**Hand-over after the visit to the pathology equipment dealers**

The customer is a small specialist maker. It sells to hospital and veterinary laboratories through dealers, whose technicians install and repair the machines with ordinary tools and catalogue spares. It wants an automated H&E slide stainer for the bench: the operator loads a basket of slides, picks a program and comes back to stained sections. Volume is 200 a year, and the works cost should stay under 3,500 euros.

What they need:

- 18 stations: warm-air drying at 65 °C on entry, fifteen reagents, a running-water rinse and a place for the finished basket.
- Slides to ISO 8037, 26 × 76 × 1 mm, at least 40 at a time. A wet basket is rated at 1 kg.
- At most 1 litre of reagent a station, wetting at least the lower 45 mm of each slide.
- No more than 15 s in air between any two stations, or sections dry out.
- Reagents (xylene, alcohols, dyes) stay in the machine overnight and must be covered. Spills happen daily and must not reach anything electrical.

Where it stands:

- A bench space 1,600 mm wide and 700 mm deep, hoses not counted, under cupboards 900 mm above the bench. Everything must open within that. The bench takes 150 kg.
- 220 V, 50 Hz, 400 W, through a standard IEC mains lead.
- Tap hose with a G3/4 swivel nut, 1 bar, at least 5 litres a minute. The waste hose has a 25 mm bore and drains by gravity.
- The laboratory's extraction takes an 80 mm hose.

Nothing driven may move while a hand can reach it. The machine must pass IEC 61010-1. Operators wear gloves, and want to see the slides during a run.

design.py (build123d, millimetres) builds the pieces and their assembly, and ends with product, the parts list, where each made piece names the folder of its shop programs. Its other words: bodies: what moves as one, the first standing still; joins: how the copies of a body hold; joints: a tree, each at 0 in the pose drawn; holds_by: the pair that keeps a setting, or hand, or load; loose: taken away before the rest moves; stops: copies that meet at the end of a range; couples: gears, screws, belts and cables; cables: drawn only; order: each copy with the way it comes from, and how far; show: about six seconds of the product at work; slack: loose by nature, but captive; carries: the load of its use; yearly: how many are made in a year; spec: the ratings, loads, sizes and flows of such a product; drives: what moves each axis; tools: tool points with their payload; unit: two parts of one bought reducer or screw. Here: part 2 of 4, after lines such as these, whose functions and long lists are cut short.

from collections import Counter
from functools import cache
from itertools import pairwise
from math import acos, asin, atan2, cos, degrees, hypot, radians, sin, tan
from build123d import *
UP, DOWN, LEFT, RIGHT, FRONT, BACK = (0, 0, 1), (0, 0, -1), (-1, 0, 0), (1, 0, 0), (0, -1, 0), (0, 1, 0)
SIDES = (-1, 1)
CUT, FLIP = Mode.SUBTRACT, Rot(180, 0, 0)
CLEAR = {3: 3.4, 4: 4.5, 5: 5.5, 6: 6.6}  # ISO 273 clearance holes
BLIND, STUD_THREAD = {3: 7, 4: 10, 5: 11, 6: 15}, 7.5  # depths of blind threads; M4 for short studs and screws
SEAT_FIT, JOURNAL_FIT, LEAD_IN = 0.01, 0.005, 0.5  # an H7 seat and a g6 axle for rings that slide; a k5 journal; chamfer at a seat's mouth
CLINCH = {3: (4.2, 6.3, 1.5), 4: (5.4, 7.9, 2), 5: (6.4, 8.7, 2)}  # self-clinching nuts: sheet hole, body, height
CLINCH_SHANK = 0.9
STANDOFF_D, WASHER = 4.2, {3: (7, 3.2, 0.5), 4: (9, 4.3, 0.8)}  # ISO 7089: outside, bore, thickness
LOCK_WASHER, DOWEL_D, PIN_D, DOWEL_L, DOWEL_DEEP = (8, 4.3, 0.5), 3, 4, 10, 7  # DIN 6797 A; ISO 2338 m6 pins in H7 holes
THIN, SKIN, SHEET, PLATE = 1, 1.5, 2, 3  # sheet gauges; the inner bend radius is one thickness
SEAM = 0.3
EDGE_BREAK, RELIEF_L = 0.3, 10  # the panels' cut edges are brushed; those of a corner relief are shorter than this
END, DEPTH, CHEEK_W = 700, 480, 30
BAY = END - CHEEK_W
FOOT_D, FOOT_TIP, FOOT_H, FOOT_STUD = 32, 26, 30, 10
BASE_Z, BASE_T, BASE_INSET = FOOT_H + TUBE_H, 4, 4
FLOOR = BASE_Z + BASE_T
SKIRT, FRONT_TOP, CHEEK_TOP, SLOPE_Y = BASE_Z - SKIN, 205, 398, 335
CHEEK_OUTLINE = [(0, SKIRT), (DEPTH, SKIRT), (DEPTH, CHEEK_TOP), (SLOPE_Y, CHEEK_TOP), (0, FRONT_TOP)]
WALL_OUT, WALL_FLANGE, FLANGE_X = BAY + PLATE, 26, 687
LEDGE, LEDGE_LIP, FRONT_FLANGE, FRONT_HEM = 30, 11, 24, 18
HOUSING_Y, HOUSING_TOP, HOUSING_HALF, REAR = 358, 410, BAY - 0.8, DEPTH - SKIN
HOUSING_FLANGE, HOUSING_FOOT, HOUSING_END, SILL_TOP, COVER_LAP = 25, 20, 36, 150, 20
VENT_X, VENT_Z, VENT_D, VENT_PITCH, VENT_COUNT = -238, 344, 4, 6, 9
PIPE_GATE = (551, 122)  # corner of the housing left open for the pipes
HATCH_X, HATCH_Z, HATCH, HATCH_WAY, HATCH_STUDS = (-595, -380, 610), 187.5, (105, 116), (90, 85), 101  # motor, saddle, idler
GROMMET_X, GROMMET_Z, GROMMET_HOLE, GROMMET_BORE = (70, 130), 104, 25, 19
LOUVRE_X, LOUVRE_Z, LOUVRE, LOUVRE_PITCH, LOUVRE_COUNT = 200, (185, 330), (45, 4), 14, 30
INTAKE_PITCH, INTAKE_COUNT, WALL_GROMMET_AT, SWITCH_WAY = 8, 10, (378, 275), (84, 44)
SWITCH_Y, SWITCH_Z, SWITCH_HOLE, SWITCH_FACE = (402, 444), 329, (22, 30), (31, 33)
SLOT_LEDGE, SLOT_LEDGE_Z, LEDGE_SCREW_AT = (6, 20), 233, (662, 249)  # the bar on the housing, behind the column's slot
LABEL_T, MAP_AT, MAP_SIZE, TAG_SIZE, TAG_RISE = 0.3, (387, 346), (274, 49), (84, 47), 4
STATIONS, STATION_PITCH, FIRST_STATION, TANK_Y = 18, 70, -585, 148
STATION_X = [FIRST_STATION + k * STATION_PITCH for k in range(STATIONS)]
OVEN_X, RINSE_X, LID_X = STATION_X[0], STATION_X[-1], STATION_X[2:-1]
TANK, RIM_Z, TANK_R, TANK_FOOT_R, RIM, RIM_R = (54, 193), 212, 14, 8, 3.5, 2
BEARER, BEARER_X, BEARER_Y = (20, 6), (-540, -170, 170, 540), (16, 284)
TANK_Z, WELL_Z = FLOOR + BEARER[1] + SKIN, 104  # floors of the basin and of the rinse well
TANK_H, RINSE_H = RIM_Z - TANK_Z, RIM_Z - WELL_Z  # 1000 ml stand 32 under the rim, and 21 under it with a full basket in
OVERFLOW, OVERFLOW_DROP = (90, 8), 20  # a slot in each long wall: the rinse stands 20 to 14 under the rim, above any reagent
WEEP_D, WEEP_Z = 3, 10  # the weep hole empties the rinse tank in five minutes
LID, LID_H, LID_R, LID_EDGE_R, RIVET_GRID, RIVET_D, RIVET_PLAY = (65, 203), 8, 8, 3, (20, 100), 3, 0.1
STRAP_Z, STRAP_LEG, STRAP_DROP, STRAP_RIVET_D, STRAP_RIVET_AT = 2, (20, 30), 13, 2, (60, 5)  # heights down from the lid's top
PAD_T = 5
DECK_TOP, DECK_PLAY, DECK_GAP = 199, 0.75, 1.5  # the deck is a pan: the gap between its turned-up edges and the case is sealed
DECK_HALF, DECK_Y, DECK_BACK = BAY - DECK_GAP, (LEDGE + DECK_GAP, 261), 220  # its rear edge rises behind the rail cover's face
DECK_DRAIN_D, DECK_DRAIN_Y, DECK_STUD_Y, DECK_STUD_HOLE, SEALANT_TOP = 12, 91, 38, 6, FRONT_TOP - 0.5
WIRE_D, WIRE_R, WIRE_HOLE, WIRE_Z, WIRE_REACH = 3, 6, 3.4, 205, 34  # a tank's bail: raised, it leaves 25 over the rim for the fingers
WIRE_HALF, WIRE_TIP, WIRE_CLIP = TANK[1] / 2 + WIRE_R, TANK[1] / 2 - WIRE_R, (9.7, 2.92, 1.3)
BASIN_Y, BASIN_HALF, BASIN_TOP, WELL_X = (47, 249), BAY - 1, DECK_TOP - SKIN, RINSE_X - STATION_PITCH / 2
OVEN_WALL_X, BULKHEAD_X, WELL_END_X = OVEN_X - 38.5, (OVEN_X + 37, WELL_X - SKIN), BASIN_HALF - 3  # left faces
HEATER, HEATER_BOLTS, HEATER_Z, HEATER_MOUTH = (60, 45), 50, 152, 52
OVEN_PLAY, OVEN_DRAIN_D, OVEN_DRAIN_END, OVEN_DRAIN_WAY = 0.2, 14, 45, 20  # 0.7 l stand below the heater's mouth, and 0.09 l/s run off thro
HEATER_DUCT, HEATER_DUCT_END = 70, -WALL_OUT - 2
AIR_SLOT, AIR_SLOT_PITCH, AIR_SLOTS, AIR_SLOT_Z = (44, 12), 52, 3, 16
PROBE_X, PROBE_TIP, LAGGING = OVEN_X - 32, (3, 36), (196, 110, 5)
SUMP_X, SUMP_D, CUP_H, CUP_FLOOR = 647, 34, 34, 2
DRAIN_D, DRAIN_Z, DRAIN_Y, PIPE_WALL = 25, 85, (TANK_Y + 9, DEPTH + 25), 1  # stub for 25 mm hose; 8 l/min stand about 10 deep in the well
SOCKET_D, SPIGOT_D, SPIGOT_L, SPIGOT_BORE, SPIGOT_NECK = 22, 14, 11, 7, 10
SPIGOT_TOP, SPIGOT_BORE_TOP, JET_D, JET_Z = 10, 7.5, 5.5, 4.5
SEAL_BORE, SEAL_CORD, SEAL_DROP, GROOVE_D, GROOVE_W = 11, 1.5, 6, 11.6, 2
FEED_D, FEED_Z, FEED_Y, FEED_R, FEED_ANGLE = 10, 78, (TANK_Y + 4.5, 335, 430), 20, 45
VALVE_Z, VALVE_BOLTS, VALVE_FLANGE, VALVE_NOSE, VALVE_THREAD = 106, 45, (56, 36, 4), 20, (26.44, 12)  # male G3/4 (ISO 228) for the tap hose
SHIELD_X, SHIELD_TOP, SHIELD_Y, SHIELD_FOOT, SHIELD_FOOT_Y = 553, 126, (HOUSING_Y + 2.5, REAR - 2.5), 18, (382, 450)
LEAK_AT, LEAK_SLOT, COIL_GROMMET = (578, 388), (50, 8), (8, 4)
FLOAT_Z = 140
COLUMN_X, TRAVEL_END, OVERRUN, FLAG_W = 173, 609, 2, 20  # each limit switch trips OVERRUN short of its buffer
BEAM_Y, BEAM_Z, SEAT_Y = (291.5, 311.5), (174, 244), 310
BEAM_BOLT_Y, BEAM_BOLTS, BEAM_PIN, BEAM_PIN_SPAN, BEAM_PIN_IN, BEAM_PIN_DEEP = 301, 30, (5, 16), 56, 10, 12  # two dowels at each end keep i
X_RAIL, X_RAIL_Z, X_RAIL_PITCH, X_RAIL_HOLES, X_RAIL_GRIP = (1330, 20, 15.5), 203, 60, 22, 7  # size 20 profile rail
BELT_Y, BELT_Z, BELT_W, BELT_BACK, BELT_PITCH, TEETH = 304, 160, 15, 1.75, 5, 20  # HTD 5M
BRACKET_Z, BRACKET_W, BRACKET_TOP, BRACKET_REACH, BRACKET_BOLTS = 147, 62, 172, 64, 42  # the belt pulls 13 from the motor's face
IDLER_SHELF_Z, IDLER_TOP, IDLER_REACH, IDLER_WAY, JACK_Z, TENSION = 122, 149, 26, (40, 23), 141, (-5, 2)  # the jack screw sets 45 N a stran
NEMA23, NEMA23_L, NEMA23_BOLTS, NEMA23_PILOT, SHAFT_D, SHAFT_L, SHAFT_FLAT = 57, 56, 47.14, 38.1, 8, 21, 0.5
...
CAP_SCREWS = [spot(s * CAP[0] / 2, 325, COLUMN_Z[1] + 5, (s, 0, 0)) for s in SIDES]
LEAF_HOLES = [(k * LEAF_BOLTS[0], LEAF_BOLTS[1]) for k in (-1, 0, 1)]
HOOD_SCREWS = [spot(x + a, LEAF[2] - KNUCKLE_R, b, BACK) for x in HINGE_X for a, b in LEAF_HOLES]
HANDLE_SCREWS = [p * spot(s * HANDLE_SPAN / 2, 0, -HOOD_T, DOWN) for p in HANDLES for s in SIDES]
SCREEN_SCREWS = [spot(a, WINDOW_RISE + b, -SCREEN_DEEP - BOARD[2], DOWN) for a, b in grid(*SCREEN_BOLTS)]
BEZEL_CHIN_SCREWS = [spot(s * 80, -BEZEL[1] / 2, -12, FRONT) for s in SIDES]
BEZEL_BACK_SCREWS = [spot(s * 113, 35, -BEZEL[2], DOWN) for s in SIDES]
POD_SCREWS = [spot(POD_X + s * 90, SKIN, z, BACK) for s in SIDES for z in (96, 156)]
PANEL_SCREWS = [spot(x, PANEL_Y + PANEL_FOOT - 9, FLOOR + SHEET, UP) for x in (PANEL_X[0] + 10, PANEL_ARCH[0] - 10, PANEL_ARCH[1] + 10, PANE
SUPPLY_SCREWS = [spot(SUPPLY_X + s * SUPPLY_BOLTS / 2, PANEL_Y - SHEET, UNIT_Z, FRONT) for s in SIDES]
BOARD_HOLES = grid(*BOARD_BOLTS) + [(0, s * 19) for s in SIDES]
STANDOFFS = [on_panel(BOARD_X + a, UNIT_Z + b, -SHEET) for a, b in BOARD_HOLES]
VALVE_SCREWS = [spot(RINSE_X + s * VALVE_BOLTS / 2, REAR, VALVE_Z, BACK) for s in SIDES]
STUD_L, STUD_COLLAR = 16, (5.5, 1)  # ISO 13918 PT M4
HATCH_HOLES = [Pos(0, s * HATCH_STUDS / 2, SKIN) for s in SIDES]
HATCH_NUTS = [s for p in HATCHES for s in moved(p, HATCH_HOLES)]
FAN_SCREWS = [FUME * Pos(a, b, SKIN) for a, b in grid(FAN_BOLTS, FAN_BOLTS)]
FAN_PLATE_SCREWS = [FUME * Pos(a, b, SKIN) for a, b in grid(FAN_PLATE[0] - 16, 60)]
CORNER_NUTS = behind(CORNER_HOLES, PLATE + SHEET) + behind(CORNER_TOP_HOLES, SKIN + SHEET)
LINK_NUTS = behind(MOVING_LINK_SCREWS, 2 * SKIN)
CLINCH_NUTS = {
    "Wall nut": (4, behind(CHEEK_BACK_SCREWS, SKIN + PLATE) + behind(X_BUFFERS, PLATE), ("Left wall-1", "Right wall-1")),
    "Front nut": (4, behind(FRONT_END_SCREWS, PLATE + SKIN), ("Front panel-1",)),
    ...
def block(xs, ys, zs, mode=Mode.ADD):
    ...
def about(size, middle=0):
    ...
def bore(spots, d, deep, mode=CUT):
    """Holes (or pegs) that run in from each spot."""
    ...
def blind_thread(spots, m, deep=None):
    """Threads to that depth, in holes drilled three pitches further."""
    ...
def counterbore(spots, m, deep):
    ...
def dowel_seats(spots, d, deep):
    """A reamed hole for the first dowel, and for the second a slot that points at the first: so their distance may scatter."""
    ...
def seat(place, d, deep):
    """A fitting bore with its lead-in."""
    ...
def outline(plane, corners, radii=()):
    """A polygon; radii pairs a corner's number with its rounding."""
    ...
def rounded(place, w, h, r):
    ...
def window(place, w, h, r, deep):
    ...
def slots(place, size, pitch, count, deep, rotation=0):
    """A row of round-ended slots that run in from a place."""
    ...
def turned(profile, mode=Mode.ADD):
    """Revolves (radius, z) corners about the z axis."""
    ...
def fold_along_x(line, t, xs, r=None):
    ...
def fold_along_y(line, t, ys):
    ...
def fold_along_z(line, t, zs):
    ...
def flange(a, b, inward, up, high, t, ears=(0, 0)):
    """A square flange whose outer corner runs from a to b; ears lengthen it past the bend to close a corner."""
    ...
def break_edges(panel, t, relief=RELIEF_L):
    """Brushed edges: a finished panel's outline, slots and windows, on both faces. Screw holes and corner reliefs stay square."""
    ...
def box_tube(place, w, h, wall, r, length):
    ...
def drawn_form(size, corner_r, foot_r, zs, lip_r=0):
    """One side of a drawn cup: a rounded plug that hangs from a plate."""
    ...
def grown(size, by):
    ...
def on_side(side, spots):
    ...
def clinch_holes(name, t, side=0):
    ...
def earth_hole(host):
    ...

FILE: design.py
def cheek(side, finished):
    corners = [Vector(side * END, y, z) for y, z in CHEEK_OUTLINE]
    edges = list(pairwise(corners + corners[:1]))
    ways = [(b - a).normalized() for a, b in edges]
    setback = [SKIN * tan(radians(a.get_angle(b)) / 2) for a, b in pairwise([ways[-1], *ways, ways[0]])]
    with BuildPart() as part:
        with BuildSketch(Plane.YZ.offset(side * END)):
            Polygon(*CHEEK_OUTLINE, align=None)
            offset(amount=-2 * SKIN, kind=Kind.INTERSECTION)
        extrude(amount=SKIN, dir=(-side, 0, 0))
        for (a, b), way, (p, q) in zip(edges, ways, pairwise(setback)):
            flange(a + way * (2 * p + 0.6), b - way * (2 * q + 0.6), Vector(RIGHT).cross(way), (-side, 0, 0), CHEEK_W - SEAM, SKIN, (p + 0.5, q + 0.5))
        bore(on_side(side, CHEEK_SCREWS + CHEEK_BACK_SCREWS), CLEAR[4], SKIN)
        for screw in on_side(side, WALL_SCREWS):  # notches that slide past the screws' tips
            window(Pos(side * BAY, screw.position.Y, BASE_Z), 2 * (FLANGE_X - BAY) + 7, 7, 3, SKIN)
        if side > 0:
            for place in SWITCHES:
                window(place, *SWITCH_HOLE, 0.5, SHEET)
        else:  # the oven's air intake
            slots(spot(-END, TANK_Y, HEATER_Z, LEFT), LOUVRE, INTAKE_PITCH, INTAKE_COUNT, SKIN, 90)
        if finished:
            break_edges(part, SKIN)
    return part.part


def make_left_cheek(finished=True):
    return cheek(-1, finished)


def make_right_cheek(finished=True):
    return cheek(1, finished)


def make_front_panel():
    line = [(LEDGE, FRONT_TOP - LEDGE_LIP), (LEDGE, FRONT_TOP), (0, FRONT_TOP), (0, SKIRT), (FRONT_HEM, SKIRT)]
    with BuildPart() as part:
        fold_along_x(line, SKIN, about(2 * HOUSING_HALF))
        for s in SIDES:
            block((s * (BAY - 2 * SKIN), s * BAY), (0, SKIN), (SKIRT + 2 * SKIN, FRONT_TOP - 2 * SKIN), CUT)
            flange((s * BAY, 0, FLOOR + 1), (s * BAY, 0, FRONT_TOP - LEDGE_LIP - 3), (-s, 0, 0), BACK, FRONT_FLANGE, SKIN)
        bore(FRONT_SCREWS + POD_SCREWS, CLEAR[4], SKIN)
        clinch_holes("Front nut", SKIN)
        bore([SCREEN_GROMMET], GROMMET_HOLE, SKIN)
    return part.part


def make_rear_housing(finished=True):
    line = [(REAR, HOUSING_TOP - HOUSING_FLANGE), (REAR, HOUSING_TOP), (HOUSING_Y, HOUSING_TOP), (HOUSING_Y, FLOOR), (HOUSING_Y + HOUSING_FOOT, FLOOR)]
    top = (HOUSING_Y + 2 * SHEET, REAR - 2 * SHEET)
    with BuildPart() as part:
        fold_along_x(line, SHEET, about(2 * HOUSING_HALF))
        for s in SIDES:
            block((s * (BAY - 2 * SHEET), s * BAY), (HOUSING_Y, REAR), (HOUSING_TOP - 2 * SHEET, HOUSING_TOP), CUT)  # corner relief
            flange((s * BAY, top[0] + SKIN, HOUSING_TOP), (s * BAY, top[1] - SKIN, HOUSING_TOP), (-s, 0, 0), DOWN, HOUSING_END, SHEET, (PLATE, PLATE))
        block((PIPE_GATE[0], BAY), (HOUSING_Y, REAR), (FLOOR, PIPE_GATE[1]), CUT)
        with Locations(spot(VENT_X, HOUSING_Y, VENT_Z, FRONT)), GridLocations(VENT_PITCH, VENT_PITCH, VENT_COUNT, VENT_COUNT):
            Hole(VENT_D / 2, SHEET)
        if finished:
            chamfer(part.edges(Select.LAST).filter_by(GeomType.CIRCLE), EDGE_BREAK)
        bore(GROMMETS, GROMMET_HOLE, SHEET)
        for place in HATCHES:
            window(place, *HATCH_WAY, 6, SHEET)
        bore(HATCH_NUTS, 4, SKIN + SHEET)
        bore(HOUSING_PINS, CLEAR[4], DOWEL_L)
        clinch_holes("Hinge nut", SHEET)
        clinch_holes("Housing nut", SHEET)
        clinch_holes("Ledge nut", SHEET)
        bore(LEDGE_BACK_SCREWS, CLEAR[3], SHEET)
        earth_hole("Rear housing")
        if finished:
            break_edges(part, SHEET)
    return part.part


def make_slot_ledge():
    thick, high = SLOT_LEDGE
    with BuildPart() as part:
        block(about(2 * HOUSING_HALF), (HOUSING_Y - thick, HOUSING_Y), (SLOT_LEDGE_Z, SLOT_LEDGE_Z + high))
        bore(LEDGE_SCREWS, CLEAR[3], thick)
        bore(LEDGE_BACK_SCREWS, 3, SHEET + thick)
    return part.part


def make_hatch():  # behind the rear cover: the way to the belt's motor, clamp and idler
    with BuildPart() as part:
        extrude(rounded(Pos(), *HATCH, 4), SKIN)
        bore(HATCH_HOLES, CLEAR[4], SKIN)
    return part.part


def make_rear_sill():
    with BuildPart() as part:
        fold_along_x([(REAR - HOUSING_FLANGE, FLOOR), (REAR, FLOOR), (REAR, SILL_TOP)], SHEET, about(2 * HOUSING_HALF))
        block(about(DRAIN_D + 3, SUMP_X), (HOUSING_Y, REAR), (FLOOR, DRAIN_Z + (DRAIN_D + 3) / 2), CUT)
        window(spot(INLET_X, REAR, INLET_Z, BACK), *INLET_HOLE, 1, SHEET)
        bore([spot(RINSE_X, REAR, VALVE_Z, BACK)], round(VALVE_THREAD[0] + 1), SHEET)
        bore(SILL_SCREWS + VALVE_SCREWS, CLEAR[4], SHEET)
        clinch_holes("Sill nut", SHEET)
        clinch_holes("Inlet nut", SHEET)
    return part.part


def make_rear_cover(finished=True):
    zs = (SILL_TOP - COVER_LAP, HOUSING_TOP - 2 * SHEET)
    with BuildPart() as part:
        extrude(rounded(spot(0, REAR, sum(zs) / 2, BACK), 2 * HOUSING_HALF, zs[1] - zs[0], 3), SKIN)
        with BuildSketch(*[Plane(spot(LOUVRE_X, REAR, z, BACK)) for z in LOUVRE_Z]):
            with GridLocations(LOUVRE_PITCH, 0, LOUVRE_COUNT, 1):
                SlotOverall(*LOUVRE, rotation=90)
        extrude(amount=SKIN, mode=CUT)
        window(FUME, FAN[0] + 3, FAN[0] + 3, 4, SKIN)
        window(FUME, *FINGER_WAY, 8, SKIN)
        bore(COVER_SCREWS, CLEAR[4], SKIN)
        clinch_holes("Cover nut", SKIN)
        earth_hole("Rear cover")
        if finished:
            break_edges(part, SKIN)
    return part.part


def make_fume_duct():
    with BuildPart() as part:
        box_tube(spot(VENT_X, HOUSING_Y + SHEET, VENT_Z, BACK), DUCT, DUCT, SHEET, 2 * SHEET, DUCT_END - HOUSING_Y - SHEET)
    return part.part


def make_filter_stop():  # a bar on the duct's floor keeps the cartridge from sliding out of reach
    (wide, side), y, z = FILTER_STOP, FILTER_Y - 0.5, VENT_Z - DUCT / 2 + SHEET
    with BuildPart() as part:
        block(about(wide, VENT_X), (y - side, y), (z, z + side))
    return part.part


def make_fan_plate():
    with BuildPart() as part:
        extrude(rounded(FUME, *FAN_PLATE, 4), SKIN)
        with BuildSketch(Plane(FUME)):
            for y in row(9, 7.5):
                with Locations((0, y)):
                    SlotOverall(round(2 * (37 ** 2 - y ** 2) ** 0.5), 4.5)
        extrude(amount=SKIN, mode=CUT)
        bore(FAN_SCREWS, 5, SKIN)
        bore(FAN_PLATE_SCREWS, CLEAR[4], SKIN)
    return part.part


def tube(d, wall, length):
    with BuildPart() as part:
        with BuildSketch():
            Circle(d / 2)
            Circle(d / 2 - wall, mode=CUT)
        extrude(amount=length)
    return part.part


def make_exhaust_spigot():
    return tube(EXHAUST_D, SKIN, EXHAUST_L)


def make_mounting_plate():
    y = PANEL_Y - SHEET
    with BuildPart() as part:
        fold_along_x([(y, PANEL_TOP), (y, FLOOR), (y + PANEL_FOOT, FLOOR)], SHEET, PANEL_X)
        block(PANEL_ARCH[:2], (y, REAR), (FLOOR, PANEL_ARCH[2]), CUT)
        bore(PANEL_SCREWS, CLEAR[4], SHEET)
        bore(SUPPLY_SCREWS, CLEAR[3], SHEET)
        clinch_holes("Unit nut", SHEET)
        clinch_holes("Driver nut", SHEET)
        bore(sunk(STANDOFFS, -SHEET), STANDOFF_D, SHEET)
    return part.part


def make_station_label():
    with BuildPart() as part:
        extrude(rounded(Pos(), *MAP_SIZE, 3), LABEL_T)
    return part.part


def make_switch_label():
    with BuildPart() as part:
        extrude(rounded(Pos(0, TAG_RISE, 0), *TAG_SIZE, 3), LABEL_T)
        for y in SWITCH_Y:
            window(Pos(y - sum(SWITCH_Y) / 2, 0, LABEL_T), *grown(SWITCH_HOLE, 0.8), 0.5, LABEL_T)
    return part.part


# ---- Basin, tanks and water
def trough(xs, floor):
    (a, b), top, under = (BASIN_Y[0] - SKIN, BASIN_Y[1] + SKIN), BASIN_TOP - SKIN, floor - SKIN
    fold_along_x([(DECK_Y[0], top), (a, top), (a, under), (b, under), (b, top), (DECK_Y[1], top)], SKIN, xs)


def cross_wall(x, floor):
    corners = [(BASIN_Y[0], floor), (BASIN_Y[1], floor), (BASIN_Y[1], BASIN_TOP), (BASIN_Y[0], BASIN_TOP)]
    extrude(outline(Plane.YZ.offset(x), corners, [(0, SKIN), (1, SKIN)]), SKIN, RIGHT)


def make_basin():  # between its bulkheads a dry spill tray with a closed floor, which the deck drains into; left of them the oven's chamber
    with BuildPart() as part:
        trough((-BASIN_HALF, WELL_X), TANK_Z)
        bore(sunk(DECK_STUDS, -SKIN), DECK_STUD_HOLE, SKIN)
        bore([OVEN_DRAIN], OVEN_DRAIN_D + 0.1, SKIN)
        clinch_holes("Probe nut", SKIN)
    return part.part


def make_rinse_well():  # the only part of the basin that the rinse water reaches
    with BuildPart() as part:
        trough((WELL_X, BASIN_HALF), WELL_Z)
        bore([RINSE], SOCKET_D + 0.1, SKIN)
        bore([SUMP], SUMP_D + 0.1, SKIN)
        bore([spot(SUMP_X, BASIN_Y[1] + SKIN, FLOAT_Z, BACK)], 10.3, SKIN)
    return part.part


def make_bulkhead():
    with BuildPart() as part:
        cross_wall(0, TANK_Z)
    return part.part


def make_well_end():
    with BuildPart() as part:
        cross_wall(WELL_END_X, WELL_Z)
    return part.part


def make_oven_wall():
    with BuildPart() as part:
        cross_wall(OVEN_WALL_X, TANK_Z)
        bore([HEATER_SEAT], HEATER_MOUTH, SKIN)
        clinch_holes("Heater nut", SKIN)
    return part.part


def make_heater_duct():  # keeps drips and solvent vapour from the heater, which draws its air from the cheek
    with BuildPart() as part:
        box_tube(HEATER_SEAT, HEATER_DUCT, HEATER_DUCT, SHEET, 2 * SHEET, OVEN_WALL_X - HEATER_DUCT_END)
    return part.part


def make_oven_drain():  # what is poured into the oven by mistake leaves under the plinth
    return tube(OVEN_DRAIN_D, PIPE_WALL, TANK_Z - OVEN_DRAIN_END)


def make_bearer():
    with BuildPart() as part:
        block(about(BEARER[0]), BEARER_Y, (0, BEARER[1]))
        bore(BEARER_HOLES, CLEAR[4], BEARER[1])
    return part.part


DECK_CORNERS = [Vector(s * DECK_HALF, DECK_Y[k], BASIN_TOP) for s, k in ((-1, 0), (1, 0), (1, 1), (-1, 1))]


def make_tank_deck(finished=True):
    """A pan, turned up all round; a slop runs off through the holes between the reagent tanks into the spill tray."""
    bend = 2 * SKIN
    with BuildPart() as part:
        block(about(2 * (DECK_HALF - bend)), (DECK_Y[0] + bend, DECK_Y[1] - bend), (BASIN_TOP, DECK_TOP))
        for (a, b), top in zip(pairwise(DECK_CORNERS + DECK_CORNERS[:1]), (FRONT_TOP, FRONT_TOP, DECK_BACK, FRONT_TOP)):
            way = (b - a).normalized()
            flange(a + way * (bend + 0.6), b - way * (bend + 0.6), Vector(UP).cross(way), UP, top - BASIN_TOP, SKIN, (SKIN + 0.5, SKIN + 0.5))
        with BuildSketch(Plane.XY.offset(BASIN_TOP)):
            with Locations(*[(x, TANK_Y) for x in STATION_X[1:]]):
                RectangleRounded(*grown(TANK, DECK_PLAY), TANK_R + DECK_PLAY)
            with Locations((OVEN_X, TANK_Y)):
                RectangleRounded(*grown(TANK, OVEN_PLAY), TANK_R + OVEN_PLAY)
        extrude(amount=SKIN, mode=CUT)
        bore(DECK_DRAINS, DECK_DRAIN_D, SKIN)
        if finished:
            break_edges(part, SKIN)
    return part.part


def tank_forms(high, size=TANK, corner_r=TANK_R, foot_r=TANK_FOOT_R, rim_r=RIM_R):
    """The outer and the inner side of a drawn tank."""
    return (drawn_form(size, corner_r, foot_r, (0, high - THIN), rim_r),
            drawn_form(grown(size, -THIN), corner_r - THIN, foot_r - THIN, (THIN, high), rim_r + THIN))


@cache
def drawn_cup(high):
    outer, inner = tank_forms(high)
    with BuildPart() as part:
        add(outer)
        add(inner, mode=CUT)
        extrude(rounded(Pos(), *grown(TANK, RIM), TANK_R + RIM), high, mode=Mode.INTERSECT)
    return part.part


def make_tank():
    with BuildPart() as part:
        add(drawn_cup(TANK_H))
        bore([spot(0, TANK[1] / 2, WIRE_Z - TANK_Z, BACK)], WIRE_HOLE, TANK[1])  # eyes for the bail, 14 above the fullest level
    return part.part


WIRE_PATH = [(x, s * y, 0) for s in SIDES for x, y in ((0, WIRE_TIP), (0, WIRE_HALF), (WIRE_REACH, WIRE_HALF))[::-s]]


def make_tank_bail():  # sprung into the tank's end walls and kept by a push-on washer inside each; a full tank hangs upright on it
    return chamfered_rod(WIRE_PATH, WIRE_D, WIRE_R)


def make_oven_tank():  # welded into the deck, so that no reagent tank can take its place; hot air comes in under the basket
    with BuildPart() as part:
        add(drawn_cup(RINSE_H))
        slots(spot(TANK[0] / 2, 0, AIR_SLOT_Z, RIGHT), AIR_SLOT, AIR_SLOT_PITCH, AIR_SLOTS, TANK[0])
    return part.part


OVERFLOW_Z = RINSE_H - OVERFLOW_DROP + OVERFLOW[1] / 2


def make_rinse_tank():
    with BuildPart() as part:
        add(drawn_cup(RINSE_H))
        slots(spot(TANK[0] / 2, 0, OVERFLOW_Z, RIGHT), OVERFLOW, 0, 1, TANK[0])
        bore([Pos(0, 0, THIN)], SPIGOT_NECK + 0.1, THIN)
        bore([spot(TANK[0] / 2, 0, WEEP_Z, RIGHT)], WEEP_D, THIN)
    return part.part


def lid_forms(high=LID_H, lip_r=0):
    """The outer and the inner side of the drawn lid, which is built upside down."""
    return (drawn_form(LID, LID_R, LID_EDGE_R, (0, high), lip_r),
            drawn_form(grown(LID, -THIN), LID_R - THIN, LID_EDGE_R - THIN, (THIN, high + THIN), lip_r and lip_r + THIN))


STRAP_RIVETS = [spot(LID[0] / 2 + THIN, s * STRAP_RIVET_AT[0], STRAP_RIVET_AT[1], RIGHT) for s in SIDES]


def make_lid():
    outer, inner = lid_forms()
    with BuildPart() as part:
        add(outer)
        add(inner, mode=CUT)
        bore([Pos(a, b, THIN) for a, b in grid(*RIVET_GRID)], RIVET_D + RIVET_PLAY, THIN)
        bore(STRAP_RIVETS, STRAP_RIVET_D + RIVET_PLAY, 2 * THIN)
    return part.part


def make_lid_strap():  # along the lid's right skirt; its two legs drop over the ends of the tank's rim
    x, y = LID[0] / 2 + THIN, LID[1] / 2 + THIN + SEAM
    with BuildPart() as part:
        fold_along_z([(STRAP_LEG[0], -y), (x, -y), (x, y), (STRAP_LEG[0], y)], THIN, (STRAP_Z, STRAP_DROP))
        block((STRAP_LEG[1], x), (-y, y), (LID_H, STRAP_DROP), CUT)
        bore(STRAP_RIVETS, STRAP_RIVET_D + RIVET_PLAY, THIN)
    return part.part


def make_lid_pad():  # rests on the rim
    with BuildPart() as part:
        extrude(rounded(Pos(), *grown(LID, -LID_EDGE_R), LID_R - LID_EDGE_R), PAD_T)
        bore([Pos(a, b, PAD_T) for a, b in grid(*RIVET_GRID)], RIVET_D + 0.6, PAD_T)
    return part.part

def cup(d, inner_d, pipe_d, pipe_z):
    """A turned cup, flush with the well's floor and welded from below, with a side hole for its pipe."""
    r, lead = inner_d / 2, 0.8
    with BuildPart() as part:
        turned([(0, -CUP_H), (d / 2, -CUP_H), (d / 2, 0), (r + lead / 2, 0), (r, -lead), (r, CUP_FLOOR - CUP_H), (0, CUP_FLOOR - CUP_H)])
        bore([spot(0, d, pipe_z - WELL_Z, BACK)], pipe_d + 0.1, d)
    return part.part


SUMP_BORE = SUMP_D - 4


def make_sump():
    return cup(SUMP_D, SUMP_BORE, DRAIN_D, DRAIN_Z)


def make_inlet_socket():
    return cup(SOCKET_D, SPIGOT_D, FEED_D, FEED_Z)


JET, SPIGOT_POINT = spot(0, SPIGOT_NECK / 2, JET_Z, BACK), SPIGOT_BORE_TOP + SPIGOT_BORE / 2 * tan(radians(20))


def make_spigot():  # plugs the rinse tank into its socket; its closed top turns the jet along the floor
    r, groove = SPIGOT_D / 2 - 0.05, about(GROOVE_W, -SEAL_DROP)
    with BuildPart() as part:
        turned([(SPIGOT_BORE / 2, -SPIGOT_L), (r - 0.5, -SPIGOT_L), (r, 1 - SPIGOT_L), (r, groove[0]), (GROOVE_D / 2, groove[0]), (GROOVE_D / 2, groove[1]),
                (r, groove[1]), (r, 0), (SPIGOT_NECK / 2, 0), (SPIGOT_NECK / 2, SPIGOT_TOP), (0, SPIGOT_TOP), (0, SPIGOT_POINT), (SPIGOT_BORE / 2, SPIGOT_BORE_TOP)])
        bore([JET], JET_D, SPIGOT_NECK)
    return part.part


def make_drain_pipe():  # the end that takes the hose is broken inside and out
    with BuildPart() as part:
        add(tube(DRAIN_D, PIPE_WALL, DRAIN_Y[1] - DRAIN_Y[0]))
        chamfer(part.faces().sort_by(Axis.Z)[-1].edges(), EDGE_BREAK)
    return part.part


FEED_PATH = [(RINSE_X, FEED_Y[0], FEED_Z), (RINSE_X, FEED_Y[1], FEED_Z),
             (RINSE_X, FEED_Y[1] + (VALVE_Z - FEED_Z) / tan(radians(FEED_ANGLE)), VALVE_Z), (RINSE_X, FEED_Y[2], VALVE_Z)]


def bent_rod(path, d, r, wall=0):
    with BuildLine() as line:
        FilletPolyline(*path, radius=r)
    with BuildSketch(Plane(path[0], z_dir=Vector(path[1]) - Vector(path[0]))) as section:
        Circle(d / 2)
        if wall:
            Circle(d / 2 - wall, mode=CUT)
    sweep(section.sketch, line.wire())


def chamfered_rod(path, d, r, wall=0):
    with BuildPart() as part:
        bent_rod(path, d, r, wall)
        ends = part.faces().filter_by(GeomType.PLANE)
        chamfer([edge for end in ends for edge in end.outer_wire().edges()], LEAD_IN)
    return part.part


def make_feed_pipe():  # chamfered, so that it can't cut the valve's O-ring
    return chamfered_rod(FEED_PATH, FEED_D, FEED_R, PIPE_WALL)


def make_splash_shield():  # walls the valve and its push-in joint off from the mains
    line = [(SHIELD_X - SHIELD_FOOT, FLOOR), (SHIELD_X, FLOOR), (SHIELD_X, SHIELD_TOP), (BAY - SEAM, SHIELD_TOP)]
    with BuildPart() as part:
        fold_along_y(line, SKIN, SHIELD_Y)
        for ys in zip(SHIELD_Y, SHIELD_FOOT_Y):
            block((SHIELD_X - SHIELD_FOOT, SHIELD_X), ys, (FLOOR, FLOOR + 2 * SHEET + SEAM), CUT)
        bore(SHIELD_SCREWS, CLEAR[4], SKIN)
        bore([VALVE_GROMMET], COIL_GROMMET[0], SKIN)
    return part.part


def make_lagging():
    with BuildPart() as part:
        extrude(rounded(Pos(), *LAGGING[:2], 4), LAGGING[2])
    return part.part


# ---- Travel axis
SHOULDER_Z = X_RAIL_Z - X_RAIL[1] / 2


def make_rail_beam():
    with BuildPart() as part:
        block(about(2 * BAY), BEAM_Y, BEAM_Z)
        block(about(2 * BAY), (SEAT_Y, BEAM_Y[1]), (SHOULDER_Z, BEAM_Z[1]), CUT)
        blind_thread(sunk(X_RAIL_SCREWS, X_RAIL_GRIP), 5)
        blind_thread(sunk(X_SENSOR_SCREWS, SENSOR_FOOT[1]), 3)
        bore(X_SENSORS, LEAD_WAY, SEAT_Y - BEAM_Y[0])
        blind_thread(sunk(BEAM_SCREWS, PLATE), 6)
        bore(sunk(BEAM_PINS, BEAM_PIN[1] - BEAM_PIN_IN), BEAM_PIN[0], BEAM_PIN_DEEP)
    return part.part


def make_motor_bracket():
    with BuildPart() as part:
        fold_along_y([(-BAY, BRACKET_TOP), (-BAY, BRACKET_Z), (BRACKET_REACH - BAY, BRACKET_Z)], PLATE, about(BRACKET_W, BELT_Y))
        clinch_holes("Bracket nut", PLATE, -1)
        bore([X_MOTOR * Pos(0, 0, PLATE)], NEMA23_PILOT + 0.2, PLATE)
        bore(X_MOTOR_SCREWS, CLEAR[5], PLATE)
    return part.part


def make_idler_bracket():  # from the cheek through the wall; the jack screw draws the axle along its slot
    x = WALL_OUT + PLATE
    with BuildPart() as part:
        fold_along_y([(BAY - IDLER_REACH, IDLER_SHELF_Z), (x, IDLER_SHELF_Z), (x, IDLER_TOP)], PLATE, about(BRACKET_W, BELT_Y))
        slots(Pos(sum(TENSION) / 2, 0, 0) * AXLE_SCREW, (TENSION[1] - TENSION[0] + CLEAR[5], CLEAR[5]), 0, 1, PLATE)
        bore(IDLER_BRACKET_SCREWS, CLEAR[5], PLATE)
        bore([JACK_SCREW], CLEAR[4], PLATE)
    return part.part


AXLE_BASE, CLIP_GROOVE = IDLER_SHELF_Z + PLATE - IDLER_Z, (IDLER_SLEEVE[1] + 0.05, IDLER_SLEEVE[1] + CLIP[2] + 0.15)
AXLE_TOP, AXLE_STEP, AXLE_THREAD, JOURNAL_D = IDLER_SLEEVE[1] + 2.5, 4, 9, IDLER_BORE - SEAT_FIT  # g6: the inner rings stand still
JACK_HOLE = spot(AXLE_FOOT / 2, 0, JACK_Z - IDLER_Z, RIGHT)


def make_idler_axle():
    r, neck = JOURNAL_D / 2, CLIP[0] / 2
    with BuildPart() as part:
        turned([(0, AXLE_BASE), (AXLE_FOOT / 2, AXLE_BASE), (AXLE_FOOT / 2, -AXLE_STEP), (AXLE_SHOULDER / 2, -AXLE_STEP), (AXLE_SHOULDER / 2, 0), (r, 0), (r, CLIP_GROOVE[0]),
                (neck, CLIP_GROOVE[0]), (neck, CLIP_GROOVE[1]), (r, CLIP_GROOVE[1]), (r, AXLE_TOP - 0.5), (r - 0.5, AXLE_TOP), (0, AXLE_TOP)])
        blind_thread([spot(0, 0, AXLE_BASE, DOWN)], 5, AXLE_THREAD)
        bore(sunk([JACK_HOLE], -1), 4, AXLE_FOOT + 2)
    return part.part


JAW_FLOOR = BELT_FACE + BELT_BACK


def make_belt_jaw():
    with BuildPart() as part:
        block(about(CLAMP[0], CLAMP_X), (JAW_FLOOR - JAW_CHANNEL[1], SPINE_Y[0]), about(CLAMP[2], BELT_Z))
        block(about(CLAMP[0], CLAMP_X), (BELT_FACE, JAW_FLOOR), about(JAW_CHANNEL[0], BELT_Z), CUT)
        counterbore(CLAMP_SCREWS, 3, SPINE_Y[0] - BELT_Y)
        blind_thread(sunk(JAW_SCREWS, SPINE_Y[1] - SPINE_Y[0]), 4)
    return part.part


def make_belt_clamp():  # its slots take four teeth of the belt
    with BuildPart() as part:
        block(about(CLAMP[0], CLAMP_X), (BELT_FACE - CLAMP[1], BELT_FACE), about(CLAMP[2], BELT_Z))
        with BuildSketch(Plane(spot(CLAMP_X, BELT_FACE, BELT_Z, BACK))):
            with GridLocations(BELT_PITCH, 0, CLAMP_TEETH, 1):
                SlotOverall(TOOTH_SLOT[1], TOOTH_SLOT[0], rotation=90)
        extrude(amount=-TOOTH_SLOT[2], mode=CUT)
        bore(CLAMP_SCREWS, 3, SPINE_Y[0] - BELT_Y)
    return part.part


def make_travel_flag():
    y, z = SPINE_Y[0], X_SENSOR_Z - THIN / 2
    with BuildPart() as part:
        fold_along_x([(SEAT_Y + 8, z), (y, z), (y, z + 12.5)], THIN, about(FLAG_W))
        bore(X_FLAG_SCREWS, CLEAR[3], THIN)
    return part.part


def make_chain_tray():
    a, b = TRAY_Y
    with BuildPart() as part:
        fold_along_x([(a, FLOOR + TRAY_H), (a, FLOOR), (b, FLOOR)], SKIN, TRAY_X)
        bore(TRAY_SCREWS + FIXED_LINK_SCREWS, CLEAR[3], 2 * SKIN)
    return part.part


def make_chain_rest():  # carries the chain's upper run when the column is far right
    (front, web, back), z = REST_Y, REST_TOP - SKIN
    with BuildPart() as part:
        fold_along_x([(front, FLOOR), (web, FLOOR), (web, z), (back, z)], SKIN, REST_X)
        bore(REST_SCREWS, CLEAR[3], SKIN)
    return part.part


def make_chain_hanger():
    y, z = SPINE_Y[0] - SKIN, LINKS[1].position.Z
    with BuildPart() as part:
        fold_along_x([(y, SPINE_Z[0] + 19), (y, z), (CHAIN_Y + LINK[1] / 2, z)], SKIN, (-32, LINK[0] / 2))
        block((-2, LINK[0]), (y, y + 2 * SKIN + 0.5), (z, BEAM_Z[0]), CUT)  # room for the belt's jaw
        bore(HANGER_SCREWS, CLEAR[3], SKIN)
        bore(LINK_NUTS, CLINCH[3][0], SKIN)
    return part.part


def make_rail_cover():
    with BuildPart() as part:
        fold_along_x([(RAIL_COVER_Y[1], RAIL_COVER_TOP), (RAIL_COVER_Y[0], RAIL_COVER_TOP), (RAIL_COVER_Y[0], RAIL_COVER_FOOT)], SKIN, about(2 * (BAY - SEAM)))
        bore(RAIL_COVER_SCREWS, CLEAR[4], SKIN)
        # A notch behind the oven tank lets the cover slide out over its rim
        window(spot(OVEN_X, RAIL_COVER_Y[0], RAIL_COVER_FOOT, FRONT), TANK[0] + 2 * (RIM + 2), 2 * (RIM_Z + 1 - RAIL_COVER_FOOT), 2, SKIN)
    return part.part


def make_cover_corner():
    bend = 2 * SHEET
    with BuildPart() as part:
        block((bend, CORNER), (bend, CORNER), (0, SHEET))
        flange((bend + 1, 0, 0), (CORNER, 0, 0), BACK, UP, CORNER_H, SHEET)
        flange((0, bend + 1, 0), (0, CORNER, 0), RIGHT, UP, CORNER_H, SHEET)
        bore(CORNER_NUTS, CLINCH[4][0], SHEET)
    return part.part


# ---- Column
SPINE_OUTLINE = [(-SADDLE_HALF, SPINE_Z[0]), (HEEL_NOTCH[0], SPINE_Z[0]), HEEL_NOTCH, (SADDLE_HALF, HEEL_NOTCH[1]), (SADDLE_HALF, SADDLE_TOP), (NOTCH[0], SADDLE_TOP), NOTCH,
                 (SPINE_HALF, NOTCH[1]), (SPINE_HALF, SPINE_Z[1]), (-SPINE_HALF, SPINE_Z[1]), (-SPINE_HALF, SADDLE_TOP), (-SADDLE_HALF, SADDLE_TOP)]
SPINE_RADII = [(k, 5) for k in (2, 5, 6, 10)]


def make_spine():  # rides on the travel blocks and carries the lift
    thick = SPINE_Y[1] - SPINE_Y[0]
    with BuildPart() as part:
        extrude(outline(Plane.XZ.offset(-SPINE_Y[0]), SPINE_OUTLINE, SPINE_RADII), thick, BACK)
        bore(X_BLOCK_SCREWS, CLEAR[5], thick)
        bore(JAW_SCREWS, CLEAR[4], thick)
        bore(DOWELS, DOWEL_D, 2 * thick)
        counterbore(FOOT_PLATE_SCREWS + MOTOR_PLATE_SCREWS, 4, thick)
        bore(Z_RAIL_SCREWS + Z_SENSOR_SCREWS + X_FLAG_SCREWS + HANGER_SCREWS + [LEAD_CLAMP_SCREW], 3, 2 * thick)
        blind_thread(sunk(SIDE_SCREWS, THIN + SIDE_T), 3)
    return part.part


FOOT_OUTLINE = [(-SPINE_HALF, SLIDER_Y[0] + 2), (SPINE_HALF, SLIDER_Y[0] + 2), (SPINE_HALF, SCREW_Y), (CABLE_WAY, SCREW_Y), (CABLE_WAY, SPINE_Y[0]), (-SPINE_HALF, SPINE_Y[0])]
FOOT_RADII, FOOT_RELIEF = [(3, 5)], 12


def make_foot_plate():  # notched on the right for the leads
    top = FOOT_SEAT * Pos(0, 0, FOOT_BEARING[2])
    with BuildPart() as part:
        extrude(outline(Plane.XY.offset(FOOT_PLATE_Z), FOOT_OUTLINE, FOOT_RADII), SHELF_T, UP)
        seat(top, FOOT_BEARING[1] + SEAT_FIT, FOOT_BEARING[2] + FOOT_FLOAT)
        bore([top], FOOT_RELIEF, SHELF_T)
        bore(Z_BUFFERS[:1], 4, SHELF_T)
        blind_thread(sunk(FOOT_PLATE_SCREWS, SPINE_Y[1] - SPINE_Y[0]), 4)
        dowel_seats(behind(FOOT_DOWELS, DOWEL_L / 2), DOWEL_D, DOWEL_DEEP)
    return part.part


def make_motor_plate():
    with BuildPart() as part:
        block((1 - SPINE_HALF, CABLE_WAY), (SCREW_Y - NEMA17 / 2, SPINE_Y[0]), (MOTOR_PLATE_Z, MOTOR_PLATE_Z + SHELF_T))
        seat(Z_MOTOR, NEMA17_PILOT + 0.1, SHELF_T)
        counterbore(Z_MOTOR_SCREWS, 3, SHELF_T)
        bore(Z_BUFFERS[1:], 4, SHELF_T)
        blind_thread(sunk(MOTOR_PLATE_SCREWS, SPINE_Y[1] - SPINE_Y[0]), 4)
        dowel_seats(behind(MOTOR_DOWELS, DOWEL_L / 2), DOWEL_D, DOWEL_DEEP)
    return part.part


def make_column_side():
    zs = (COLUMN_Z[0], SIDE_TOP)
    with BuildPart() as part:
        extrude(rounded(spot(SPINE_HALF, sum(SIDE_Y) / 2, sum(zs) / 2, RIGHT), SIDE_Y[1] - SIDE_Y[0], zs[1] - zs[0], 2), SIDE_T)
        bore(on_side(1, SIDE_SCREWS), CLEAR[3], 2 * SIDE_T)
        bore(on_side(1, FACE_SCREWS + BACK_SCREWS + CAP_SCREWS), 3, 2 * SIDE_T)
    return part.part


def make_column_face():
    a, b = about(COLUMN_W)
    with BuildPart() as part:
        fold_along_z([(a, COLUMN_SEAM), (a, COLUMN_Y[0]), (b, COLUMN_Y[0]), (b, COLUMN_SEAM)], THIN, COLUMN_Z)
        window(spot(0, COLUMN_Y[0], COLUMN_Z[0], FRONT), SLOT_W, 2 * (SLOT_TOP - COLUMN_Z[0]), 2, THIN)
        bore(FACE_SCREWS, CLEAR[3], THIN)
    return part.part


def make_column_back(finished=True):
    (a, b), y = about(COLUMN_W), COLUMN_SEAM + SEAM
    with BuildPart() as part:
        fold_along_z([(b, y), (b, COLUMN_Y[1]), (a, COLUMN_Y[1]), (a, y)], THIN, COLUMN_Z)
        bore(SIDE_SCREWS + BACK_SCREWS, CLEAR[3], THIN)
        for low, high in pairwise(BACK_SCREW_Z):
            slots(spot(b, SLIT_Y, (low + high) / 2, RIGHT), (high - low - 10, SLIT_W), 0, 1, COLUMN_W, 90)
        if finished:
            break_edges(part, THIN)
    return part.part


def chamfered_box(size, high, edge):
    with BuildPart() as form:
        Box(*size, high, align=(Align.CENTER, Align.CENTER, Align.MIN))
        chamfer(form.faces().sort_by(Axis.Z)[-1].edges(), edge)
    return form.part


def make_column_cap():
    rim = Pos(0, sum(COLUMN_Y) / 2, COLUMN_Z[1] + SEAM)
    outer, inner = chamfered_box(CAP[:2], CAP[2], CAP_CHAMFER), chamfered_box(grown(CAP, -CAP_WALL), CAP[2] - CAP_ROOF, CAP_CHAMFER - CAP_WALL)
    with BuildPart() as part:
        add(rim * outer)
        extrude(rounded(rim, *CAP[:2], 3), CAP[2], mode=Mode.INTERSECT)
        add(rim * inner, mode=CUT)
        bore(CAP_SCREWS, CLEAR[3], CAP_WALL)
    return part.part


def make_slider():  # its lip lies on the block's reference side, as the rail lies on its dowels
    with BuildPart() as part:
        block(SLIDER_X, SLIDER_Y, SLIDER_Z)
        block((Z_BLOCK[1] / 2, SLIDER_X[1]), (SLIDER_Y[1], SLIDER_Y[1] + SLIDER_LIP), SLIDER_Z)
        seat(Pos(SCREW_X, SCREW_Y, SLIDER_Z[1]), NUT[0] + 0.1, SLIDER_Z[1] - SLIDER_Z[0])
        bore(NUT_SCREWS, CLEAR[3], SLIDER_Z[1] - SLIDER_Z[0])
        counterbore(Z_BLOCK_SCREWS, 3, SLIDER_Y[1] - SLIDER_Y[0])
        blind_thread(sunk(TONGUE_SCREWS, SLIDER_Y[0] - TONGUE_Y[1]), 4, STUD_THREAD)
        blind_thread(sunk(Z_FLAG_SCREWS, THIN), 3)
    return part.part


def make_lift_flag():
    x = Z_SENSOR_X + THIN / 2
    with BuildPart() as part:
        fold_along_z([(x, SPINE_Y[0] - 7.5), (x, SCREW_Y), (SLIDER_X[1] + THIN, SCREW_Y), (SLIDER_X[1] + THIN, SLIDER_Y[0])][::-1], THIN, about(FLAG_H, SLIDER_MID))
        bore(Z_FLAG_SCREWS, CLEAR[3], THIN)
    return part.part


HEAD_H, TONGUE_RADII = TONGUE_HEAD[1] - TONGUE_HEAD[0], [(3, 4), (7, 4)]
TONGUE_OUTLINE = [(TONGUE_Y[1], TONGUE_FOOT), (SLIDER_Y[0], TONGUE_FOOT), (SLIDER_Y[0], SLIDER_Z[1] + 2), (TONGUE_Y[2], SLIDER_Z[1] + 6),
                  (TONGUE_Y[2], TONGUE_HEAD[1]), (TONGUE_Y[0], TONGUE_HEAD[1]), (TONGUE_Y[0], TONGUE_HEAD[0]), (TONGUE_Y[1], TONGUE_HEAD[0])]


def make_tongue():
    with BuildPart() as part:
        extrude(outline(Plane.YZ.offset(-TONGUE_W / 2), TONGUE_OUTLINE, TONGUE_RADII), TONGUE_W, RIGHT)
        counterbore(TONGUE_SCREWS, 4, SLIDER_Y[0] - TONGUE_Y[1])
        counterbore(ARM_SCREWS, 3, HEAD_H)
    return part.part


ARM_POCKET, POCKET_DEEP = (TONGUE_W + 0.1, 2 * (ARM_Y[1] - TONGUE_Y[0] + 4), 3.5), TONGUE_HEAD[1] - ARM_Z[0]


def make_arm():
    with BuildPart() as part:
        extrude(rounded(Pos(0, sum(ARM_Y) / 2, ARM_Z[0]), ARM_W, ARM_Y[1] - ARM_Y[0], ARM_R + 0.5), ARM_Z[1] - ARM_Z[0])
        fillet(part.faces().sort_by(Axis.Z)[-1].edges(), ARM_R)
        window(spot(0, ARM_Y[1], ARM_Z[0], DOWN), *ARM_POCKET, POCKET_DEEP)
        blind_thread(sunk(ARM_SCREWS, HEAD_H), 3)
        blind_thread(sunk(HOOK_SCREWS, SHEET), 4)
    return part.part


def make_hook():
    tip = (PRONG_X + PRONG_LIP * cos(radians(LIP_ANGLE)), HOOK_Z + PRONG_LIP * sin(radians(LIP_ANGLE)))
    line = [(HOOK_X + HOOK_FLANGE, ARM_Z[0]), (HOOK_X, ARM_Z[0]), (HOOK_X, HOOK_Z), (PRONG_X, HOOK_Z), tip]
    with BuildPart() as part:
        fold_along_y(line, SHEET, about(HOOK_W, TANK_Y))
        window(spot(ARM_W, TANK_Y, HOOK_Z, RIGHT), HOOK_W - 2 * PRONG_W, 2 * (HOOK_WEB - HOOK_Z), 2, 2 * ARM_W)
        bore(HOOK_SCREWS, CLEAR[4], SHEET)
    return part.part


# ---- Basket
def make_basket_cradle(finished=True):
    (a, b), top = about(BASKET[1]), BAIL_Z + BAIL_H
    edge = [(BASKET[0] / 2, 0), (BASKET[0] / 2, THIN + COMB_H), (EAR_ROOT / 2, EAR_Z - 6), (EAR_ROOT / 2, EAR_Z), (EAR_SPAN / 2, EAR_Z), (EAR_SPAN / 2, BASKET[2]),
            (UPRIGHT[0] / 2, BASKET[2]), (UPRIGHT[1] / 2, top)]
    radii = [(n, r) for k, r in ((5, 3), (6, 3), (7, 1.5)) for n in (k, -k - 1)]
    with BuildPart() as part:
        fold_along_x([(a, top), (a, 0), (b, 0), (b, top)], THIN, about(EAR_SPAN))
        extrude(outline(Plane.XZ, edge + [(-x, z) for x, z in edge[::-1]], radii), BASKET[1], both=True, mode=Mode.INTERSECT)
        with BuildSketch():
            with GridLocations(11, 54, 2, 3):
                SlotOverall(46, 7, rotation=90)
        extrude(amount=THIN, mode=CUT)
        if finished:
            break_edges(part, THIN, relief=0)
    return part.part


def make_basket_comb():  # an angle whose slots run through the bend and down its leg: an unbroken groove for each slide, with a funnel at the top
    outer, inner = BASKET[0] / 2, BASKET[0] / 2 - COMB_W
    half = [(SLIDE_SLOT / 2, SLOT_FLOOR), (SLIDE_SLOT / 2, COMB_H - SLOT_TAPER[1]), (SLOT_MOUTH / 2, COMB_H - SLOT_TAPER[0]), (SLOT_MOUTH / 2, COMB_H)]
    with BuildPart() as part:
        fold_along_y([(outer, COMB_H), (inner, COMB_H), (inner, 0)], THIN, about(BASKET[1] - 2 * THIN))
        with BuildSketch(Plane.YZ):
            with GridLocations(SLIDE_PITCH, 0, SLIDES, 1):
                Polygon(*half, *[(-y, z) for y, z in half[::-1]], align=None)
        extrude(amount=SLIDE_ROOM / 2, mode=CUT)
    return part.part


def make_basket_bail(finished=True):  # a channel that bears the lift's stall force, should a lid be left on
    (a, b), top = about(BAIL_W), BAIL_Z + BAIL_H
    with BuildPart() as part:
        fold_along_y([(a, top), (a, BAIL_Z), (b, BAIL_Z), (b, top)], THIN, about(BASKET[1] - 2 * THIN))
        if finished:
            break_edges(part, THIN)
    return part.part


# ---- Hood
def make_hood():
    with BuildPart() as part:
        fold_along_x([(-KNUCKLE_R, HOOD_HEM), (-KNUCKLE_R, HOOD_RISE), (-HOOD_REACH, HOOD_RISE), HOOD_EDGE], HOOD_T, about(2 * HOOD_HALF), HOOD_R)
        bore(HOOD_SCREWS, HOOD_HOLE, LEAF[2] + HOOD_T)
        bore(HANDLE_SCREWS, 4, HOOD_T)
    return part.part


def make_hood_batten():  # cemented inside the hood's rear wall
    y = -KNUCKLE_R - HOOD_T
    with BuildPart() as part:
        block(about(2 * (HOOD_HALF - HOOD_T - SEAM)), (y - BATTEN_T, y), (HOOD_HEM, HOOD_HEM + BATTEN_H))
        bore(HOOD_SCREWS, HOOD_HOLE, LEAF[2] + HOOD_T + BATTEN_T)
    return part.part


def make_hinge_strip():  # under the nuts: with the hinge's leaf it grips the acrylic over their whole faces
    with BuildPart() as part:
        extrude(rounded(Pos(), *HINGE_STRIP, 4), SHEET)
        bore([Pos(a, 0, SHEET) for a, _ in LEAF_HOLES], CLEAR[4], SHEET)
    return part.part


def make_hood_side():
    back, top, toe = -KNUCKLE_R - HOOD_T, HOOD_RISE - HOOD_T, FRONT_TOP - HINGE_Z + 1
    front = [(-HOOD_REACH + HOOD_T / cos(radians(HOOD_LEAN)) - (HOOD_RISE - z) * tan(radians(HOOD_LEAN)), z) for z in (top, toe)]
    corners = [HOOD_SIDE_HEEL, (HOOD_SIDE_HEEL[0], -HOOD_HEM), (back, HOOD_HEM), (back, top), *front, (HOOD_SIDE_TOE, toe)]
    with BuildPart() as part:
        extrude(outline(Plane.YZ, corners, [(0, 3), (1, 3), (3, HOOD_R), (4, HOOD_R)]), HOOD_T, RIGHT)
        bore([spot(HOOD_T, y, z, RIGHT) for y, z in MAGNETS_AT], MAGNET[0] + 0.2, HOOD_T)  # seats of the hood switches' magnets
    return part.part

# ---- Screen pod
def make_bezel():
    with BuildPart() as part:
        extrude(rounded(Pos(), *BEZEL[:2], 3), -BEZEL[2])
        chamfer(part.faces().sort_by(Axis.Z)[-1].edges(), 1.2)
        window(Pos(0, 0, -BEZEL_WALL), *grown(BEZEL, -BEZEL_WALL), 1, BEZEL[2])
        window(Pos(0, WINDOW_RISE, 0), *WINDOW, 0.5, BEZEL_WALL)
        wide, deep = WINDOW_BEVEL
        extrude(rounded(Pos(0, WINDOW_RISE, -deep), *WINDOW, 0.5), deep, taper=-degrees(atan2(wide, deep)), mode=CUT)
        bore(sunk(SCREEN_SCREWS, BOARD[2]), 8, SCREEN_DEEP - BEZEL_WALL, Mode.ADD)  # bosses
        bore(sunk(BEZEL_BACK_SCREWS, SKIN), 9.5, BEZEL[2] - SKIN - BEZEL_WALL, Mode.ADD)
        bore(SCREEN_SCREWS + BEZEL_BACK_SCREWS, TAPPING_PILOT, 10.3)
        bore(BEZEL_CHIN_SCREWS, CLEAR[3], BEZEL_WALL)
    return part.part


def make_pod(finished=True):
    """A folded wedge between the front panel and the bezel; its flanges close the bezel's back."""
    inner, bend, chin = WEDGE_W / 2 - SKIN, 2 * SKIN, BEZEL_WALL - BEZEL[1] / 2
    lip, knee = ((POD * Pos(0, chin, z)).position for z in (-6, -BEZEL[2] - 0.5))
    slope = [(-SEAM - (POD_TOP - z) * tan(radians(POD_TILT)) + SKIN / cos(radians(POD_TILT)), z) for z in (WEDGE_TOP, knee.Z)]
    with BuildPart() as part:
        fold_along_x([(lip.Y, lip.Z), (knee.Y, knee.Z), (0, knee.Z), (0, WEDGE_TOP)], SKIN, about(WEDGE_W - 2 * bend, POD_X))
        for s in SIDES:
            x = POD_X + s * WEDGE_W / 2
            flange((x, 0, knee.Z + bend + SKIN), (x, 0, WEDGE_TOP), (-s, 0, 0), FRONT, bend + SKIN, SKIN)
            extrude(outline(Plane.YZ.offset(x), [(-bend, knee.Z), (-bend, WEDGE_TOP), *slope]), SKIN, (-s, 0, 0))
            flange(*((POD * Pos(s * inner, y, SKIN - BEZEL[2])).position for y in (-58, 43)), -Plane(POD).z_dir, (s, 0, 0), BEZEL[0] / 2 - BEZEL_WALL - 0.2 - inner, SKIN)
        clinch_holes("Pod nut", SKIN)
        bore([spot(POD_X, 0, SCREEN_CABLE_Z, BACK)], GROMMET_HOLE + 6, SKIN)
        clinch_holes("Chin nut", SKIN)
        bore(moved(POD, BEZEL_BACK_SCREWS), 3.2, SKIN)
        if finished:
            break_edges(part, SKIN)
    return part.part


def make_controller():
    with BuildPart() as part:
        block(about(BOARD[0]), about(BOARD[1]), (0, BOARD[2]))
        bore([Pos(a, b, BOARD[2]) for a, b in BOARD_HOLES], 3.2, BOARD[2])
    return part.part


HEADS = {"ISO4762": {3: (5.5, 3), 4: (7, 4), 5: (8.5, 5), 6: (10, 6)}, "ISO7380": {3: (5.7, 1.65), 4: (7.6, 2.2), 5: (9.5, 2.75)},
         "ISO7045": {3: (5.6, 2.4), 4: (8, 3.1), 5: (9.5, 3.7)}, "TAPPING": {2.9: (5.6, 2.2), 4.8: (9.1, 4)}}
COUNTERSINK, FLANGE_NUT = 9, (10, 4.6)  # ISO 10642 and DIN 6923, both M4


@cache
def make_screw(name):
    kind, size = name.split()
    d, length = (float(v) for v in size.lstrip("M").split("x"))
    with BuildPart() as part:
        bore([Pos()], d, length, Mode.ADD)
        if kind == "ISO10642":
            turned([(0, 0), (COUNTERSINK / 2, 0), (0, -COUNTERSINK / 2)])
        if kind in HEADS:
            across, high = HEADS[kind][d]
            shoulder, crown = {"ISO4762": (0.9, 0.9), "ISO7380": (0.2, 0.5)}.get(kind, (0.45, 0.6))
            turned([(0, 0), (across / 2, 0), (across / 2, high * shoulder), (across / 2 * crown, high), (0, high)])
            with BuildSketch(Plane.XY.offset(high)):
                if kind in ("ISO4762", "ISO7380"):
                    RegularPolygon(across * crown / 3.6, 6, major_radius=False)
                else:
                    Rectangle(across / 2, d / 6)
                    Rectangle(d / 6, across / 2)
            extrude(amount=-high / 2, mode=CUT)
    return part.part


def ring(outer, inner, zs):
    with BuildPart() as part:
        turned([(inner / 2, zs[0]), (outer / 2, zs[0]), (outer / 2, zs[1]), (inner / 2, zs[1])])
    return part.part


def hexagon(across, zs):
    with BuildSketch(Plane.XY.offset(zs[0])) as sketch:
        RegularPolygon(across / 2, 6, major_radius=False)
    extrude(sketch.sketch, zs[1] - zs[0])


def nut(m, across, high):
    with BuildPart() as part:
        hexagon(across, (0, high))
        Hole(m / 2, high)
    return part.part


def make_lock_nut():  # ISO 10511 M4
    with BuildPart() as part:
        add(nut(4, 7, 3.2))
        add(ring(6.5, 4, (0, 5)))
    return part.part


def make_flange_nut():
    across, high = FLANGE_NUT
    with BuildPart() as part:
        add(nut(4, 7, high))
        add(ring(across, 4, (0, 1)))
    return part.part


def make_square_nut():  # DIN 557 M5: the motor's corner keeps it from turning
    with BuildPart() as part:
        Box(*SQUARE_NUT, align=(Align.CENTER, Align.CENTER, Align.MIN))
        Hole(2.5, SQUARE_NUT[2])
    return part.part


def washer(m):
    outer, inner, thick = WASHER[m]
    return ring(outer, inner, (0, thick))


def make_lock_washer():
    outer, inner, thick = LOCK_WASHER
    with BuildPart() as part:
        add(ring(outer, inner, (0, thick)))
        with PolarLocations(outer / 2, 8):
            Box(2, 1, 2 * thick, mode=CUT)
    return part.part


def pin(d, length=DOWEL_L):
    with BuildPart() as part:
        Cylinder(d / 2, length, align=(Align.CENTER, Align.CENTER, Align.MIN))
        chamfer(part.edges().filter_by(GeomType.CIRCLE), min(d, length) / 10)
    return part.part


def clinch_nuts(name):
    m, seats, _ = CLINCH_NUTS[name]
    shank, body, high = CLINCH[m]
    with BuildPart() as part:
        turned([(m / 2, -CLINCH_SHANK), (shank / 2, -CLINCH_SHANK), (shank / 2, 0), (body / 2, 0), (body / 2, high), (m / 2, high)])
    return copies(part.part, seats)


def stud(length):
    with BuildPart() as part:
        Cylinder(2, length, align=(Align.CENTER, Align.CENTER, Align.MIN))
    return part.part


def make_weld_stud():
    with BuildPart() as part:
        add(stud(STUD_L))
        bore([Pos(0, 0, STUD_COLLAR[1])], *STUD_COLLAR, Mode.ADD)
    return part.part


def make_cable_clip():
    with BuildPart() as part:
        box_tube(spot(-CABLE_CLIP[0] / 2, 0, CABLE_CLIP[2] / 2, RIGHT), *CABLE_CLIP[1:], 1.2, 2, CABLE_CLIP[0])
    return part.part


def make_deck_sealant():  # a bead between the deck's edges and the case, in the pan's corners and at the ends of the front ledge
    zs, corner = (BASIN_TOP, SEALANT_TOP), 4 * SKIN
    with BuildPart() as part:
        block(about(2 * BAY), (LEDGE - SKIN, DECK_Y[0]), zs)
        for s in SIDES:
            block((s * DECK_HALF, s * BAY), (LEDGE, DECK_Y[1]), zs)
            block((s * HOUSING_HALF, s * BAY), (2 * SKIN, LEDGE), (FRONT_TOP - SKIN, SEALANT_TOP))
            for y, inward in zip(DECK_Y, (1, -1)):
                block((s * (BAY - corner), s * BAY), (y, y + inward * corner), zs)
        add([make_tank_deck(), make_front_panel()], mode=CUT)
    return part.part


def rivet(d, grip):
    head = [(0, 0.6 * d), (0.45 * d, 0.5 * d), (0.75 * d, 0.25 * d), (0.87 * d, 0), (d / 2, 0)]
    with BuildPart() as part:
        turned(head + [(r, -grip - z) for r, z in head[::-1]])
    return part.part


def make_clip():
    with BuildPart() as part:
        add(ring(CLIP[1], CLIP[0], (0, CLIP[2])))
        block((0, CLIP[1]), about(1.2), (0, CLIP[2]), CUT)
    return part.part


def make_bail_clip():  # its teeth, which bite into the wire, are drawn as one ring
    across, teeth, high = WIRE_CLIP
    with BuildPart() as part:
        turned([(teeth / 2, 0), (across / 2, 0), (across / 2, high / 2), (teeth / 2 + 0.5, high), (teeth / 2, high)])
    return part.part


def make_seal():
    with BuildPart() as part:
        Torus((SEAL_BORE + SEAL_CORD) / 2 + 0.15, SEAL_CORD / 2)
    return part.part


def make_foot():
    with BuildPart() as part:
        turned([(0, -FOOT_H), (FOOT_TIP / 2, -FOOT_H), (FOOT_D / 2, 0), (0, 0)])
        fillet(part.faces().sort_by(Axis.Z)[0].edges(), 3)
        bore([Pos(0, 0, FOOT_STUD)], 6, FOOT_STUD, Mode.ADD)
    return part.part
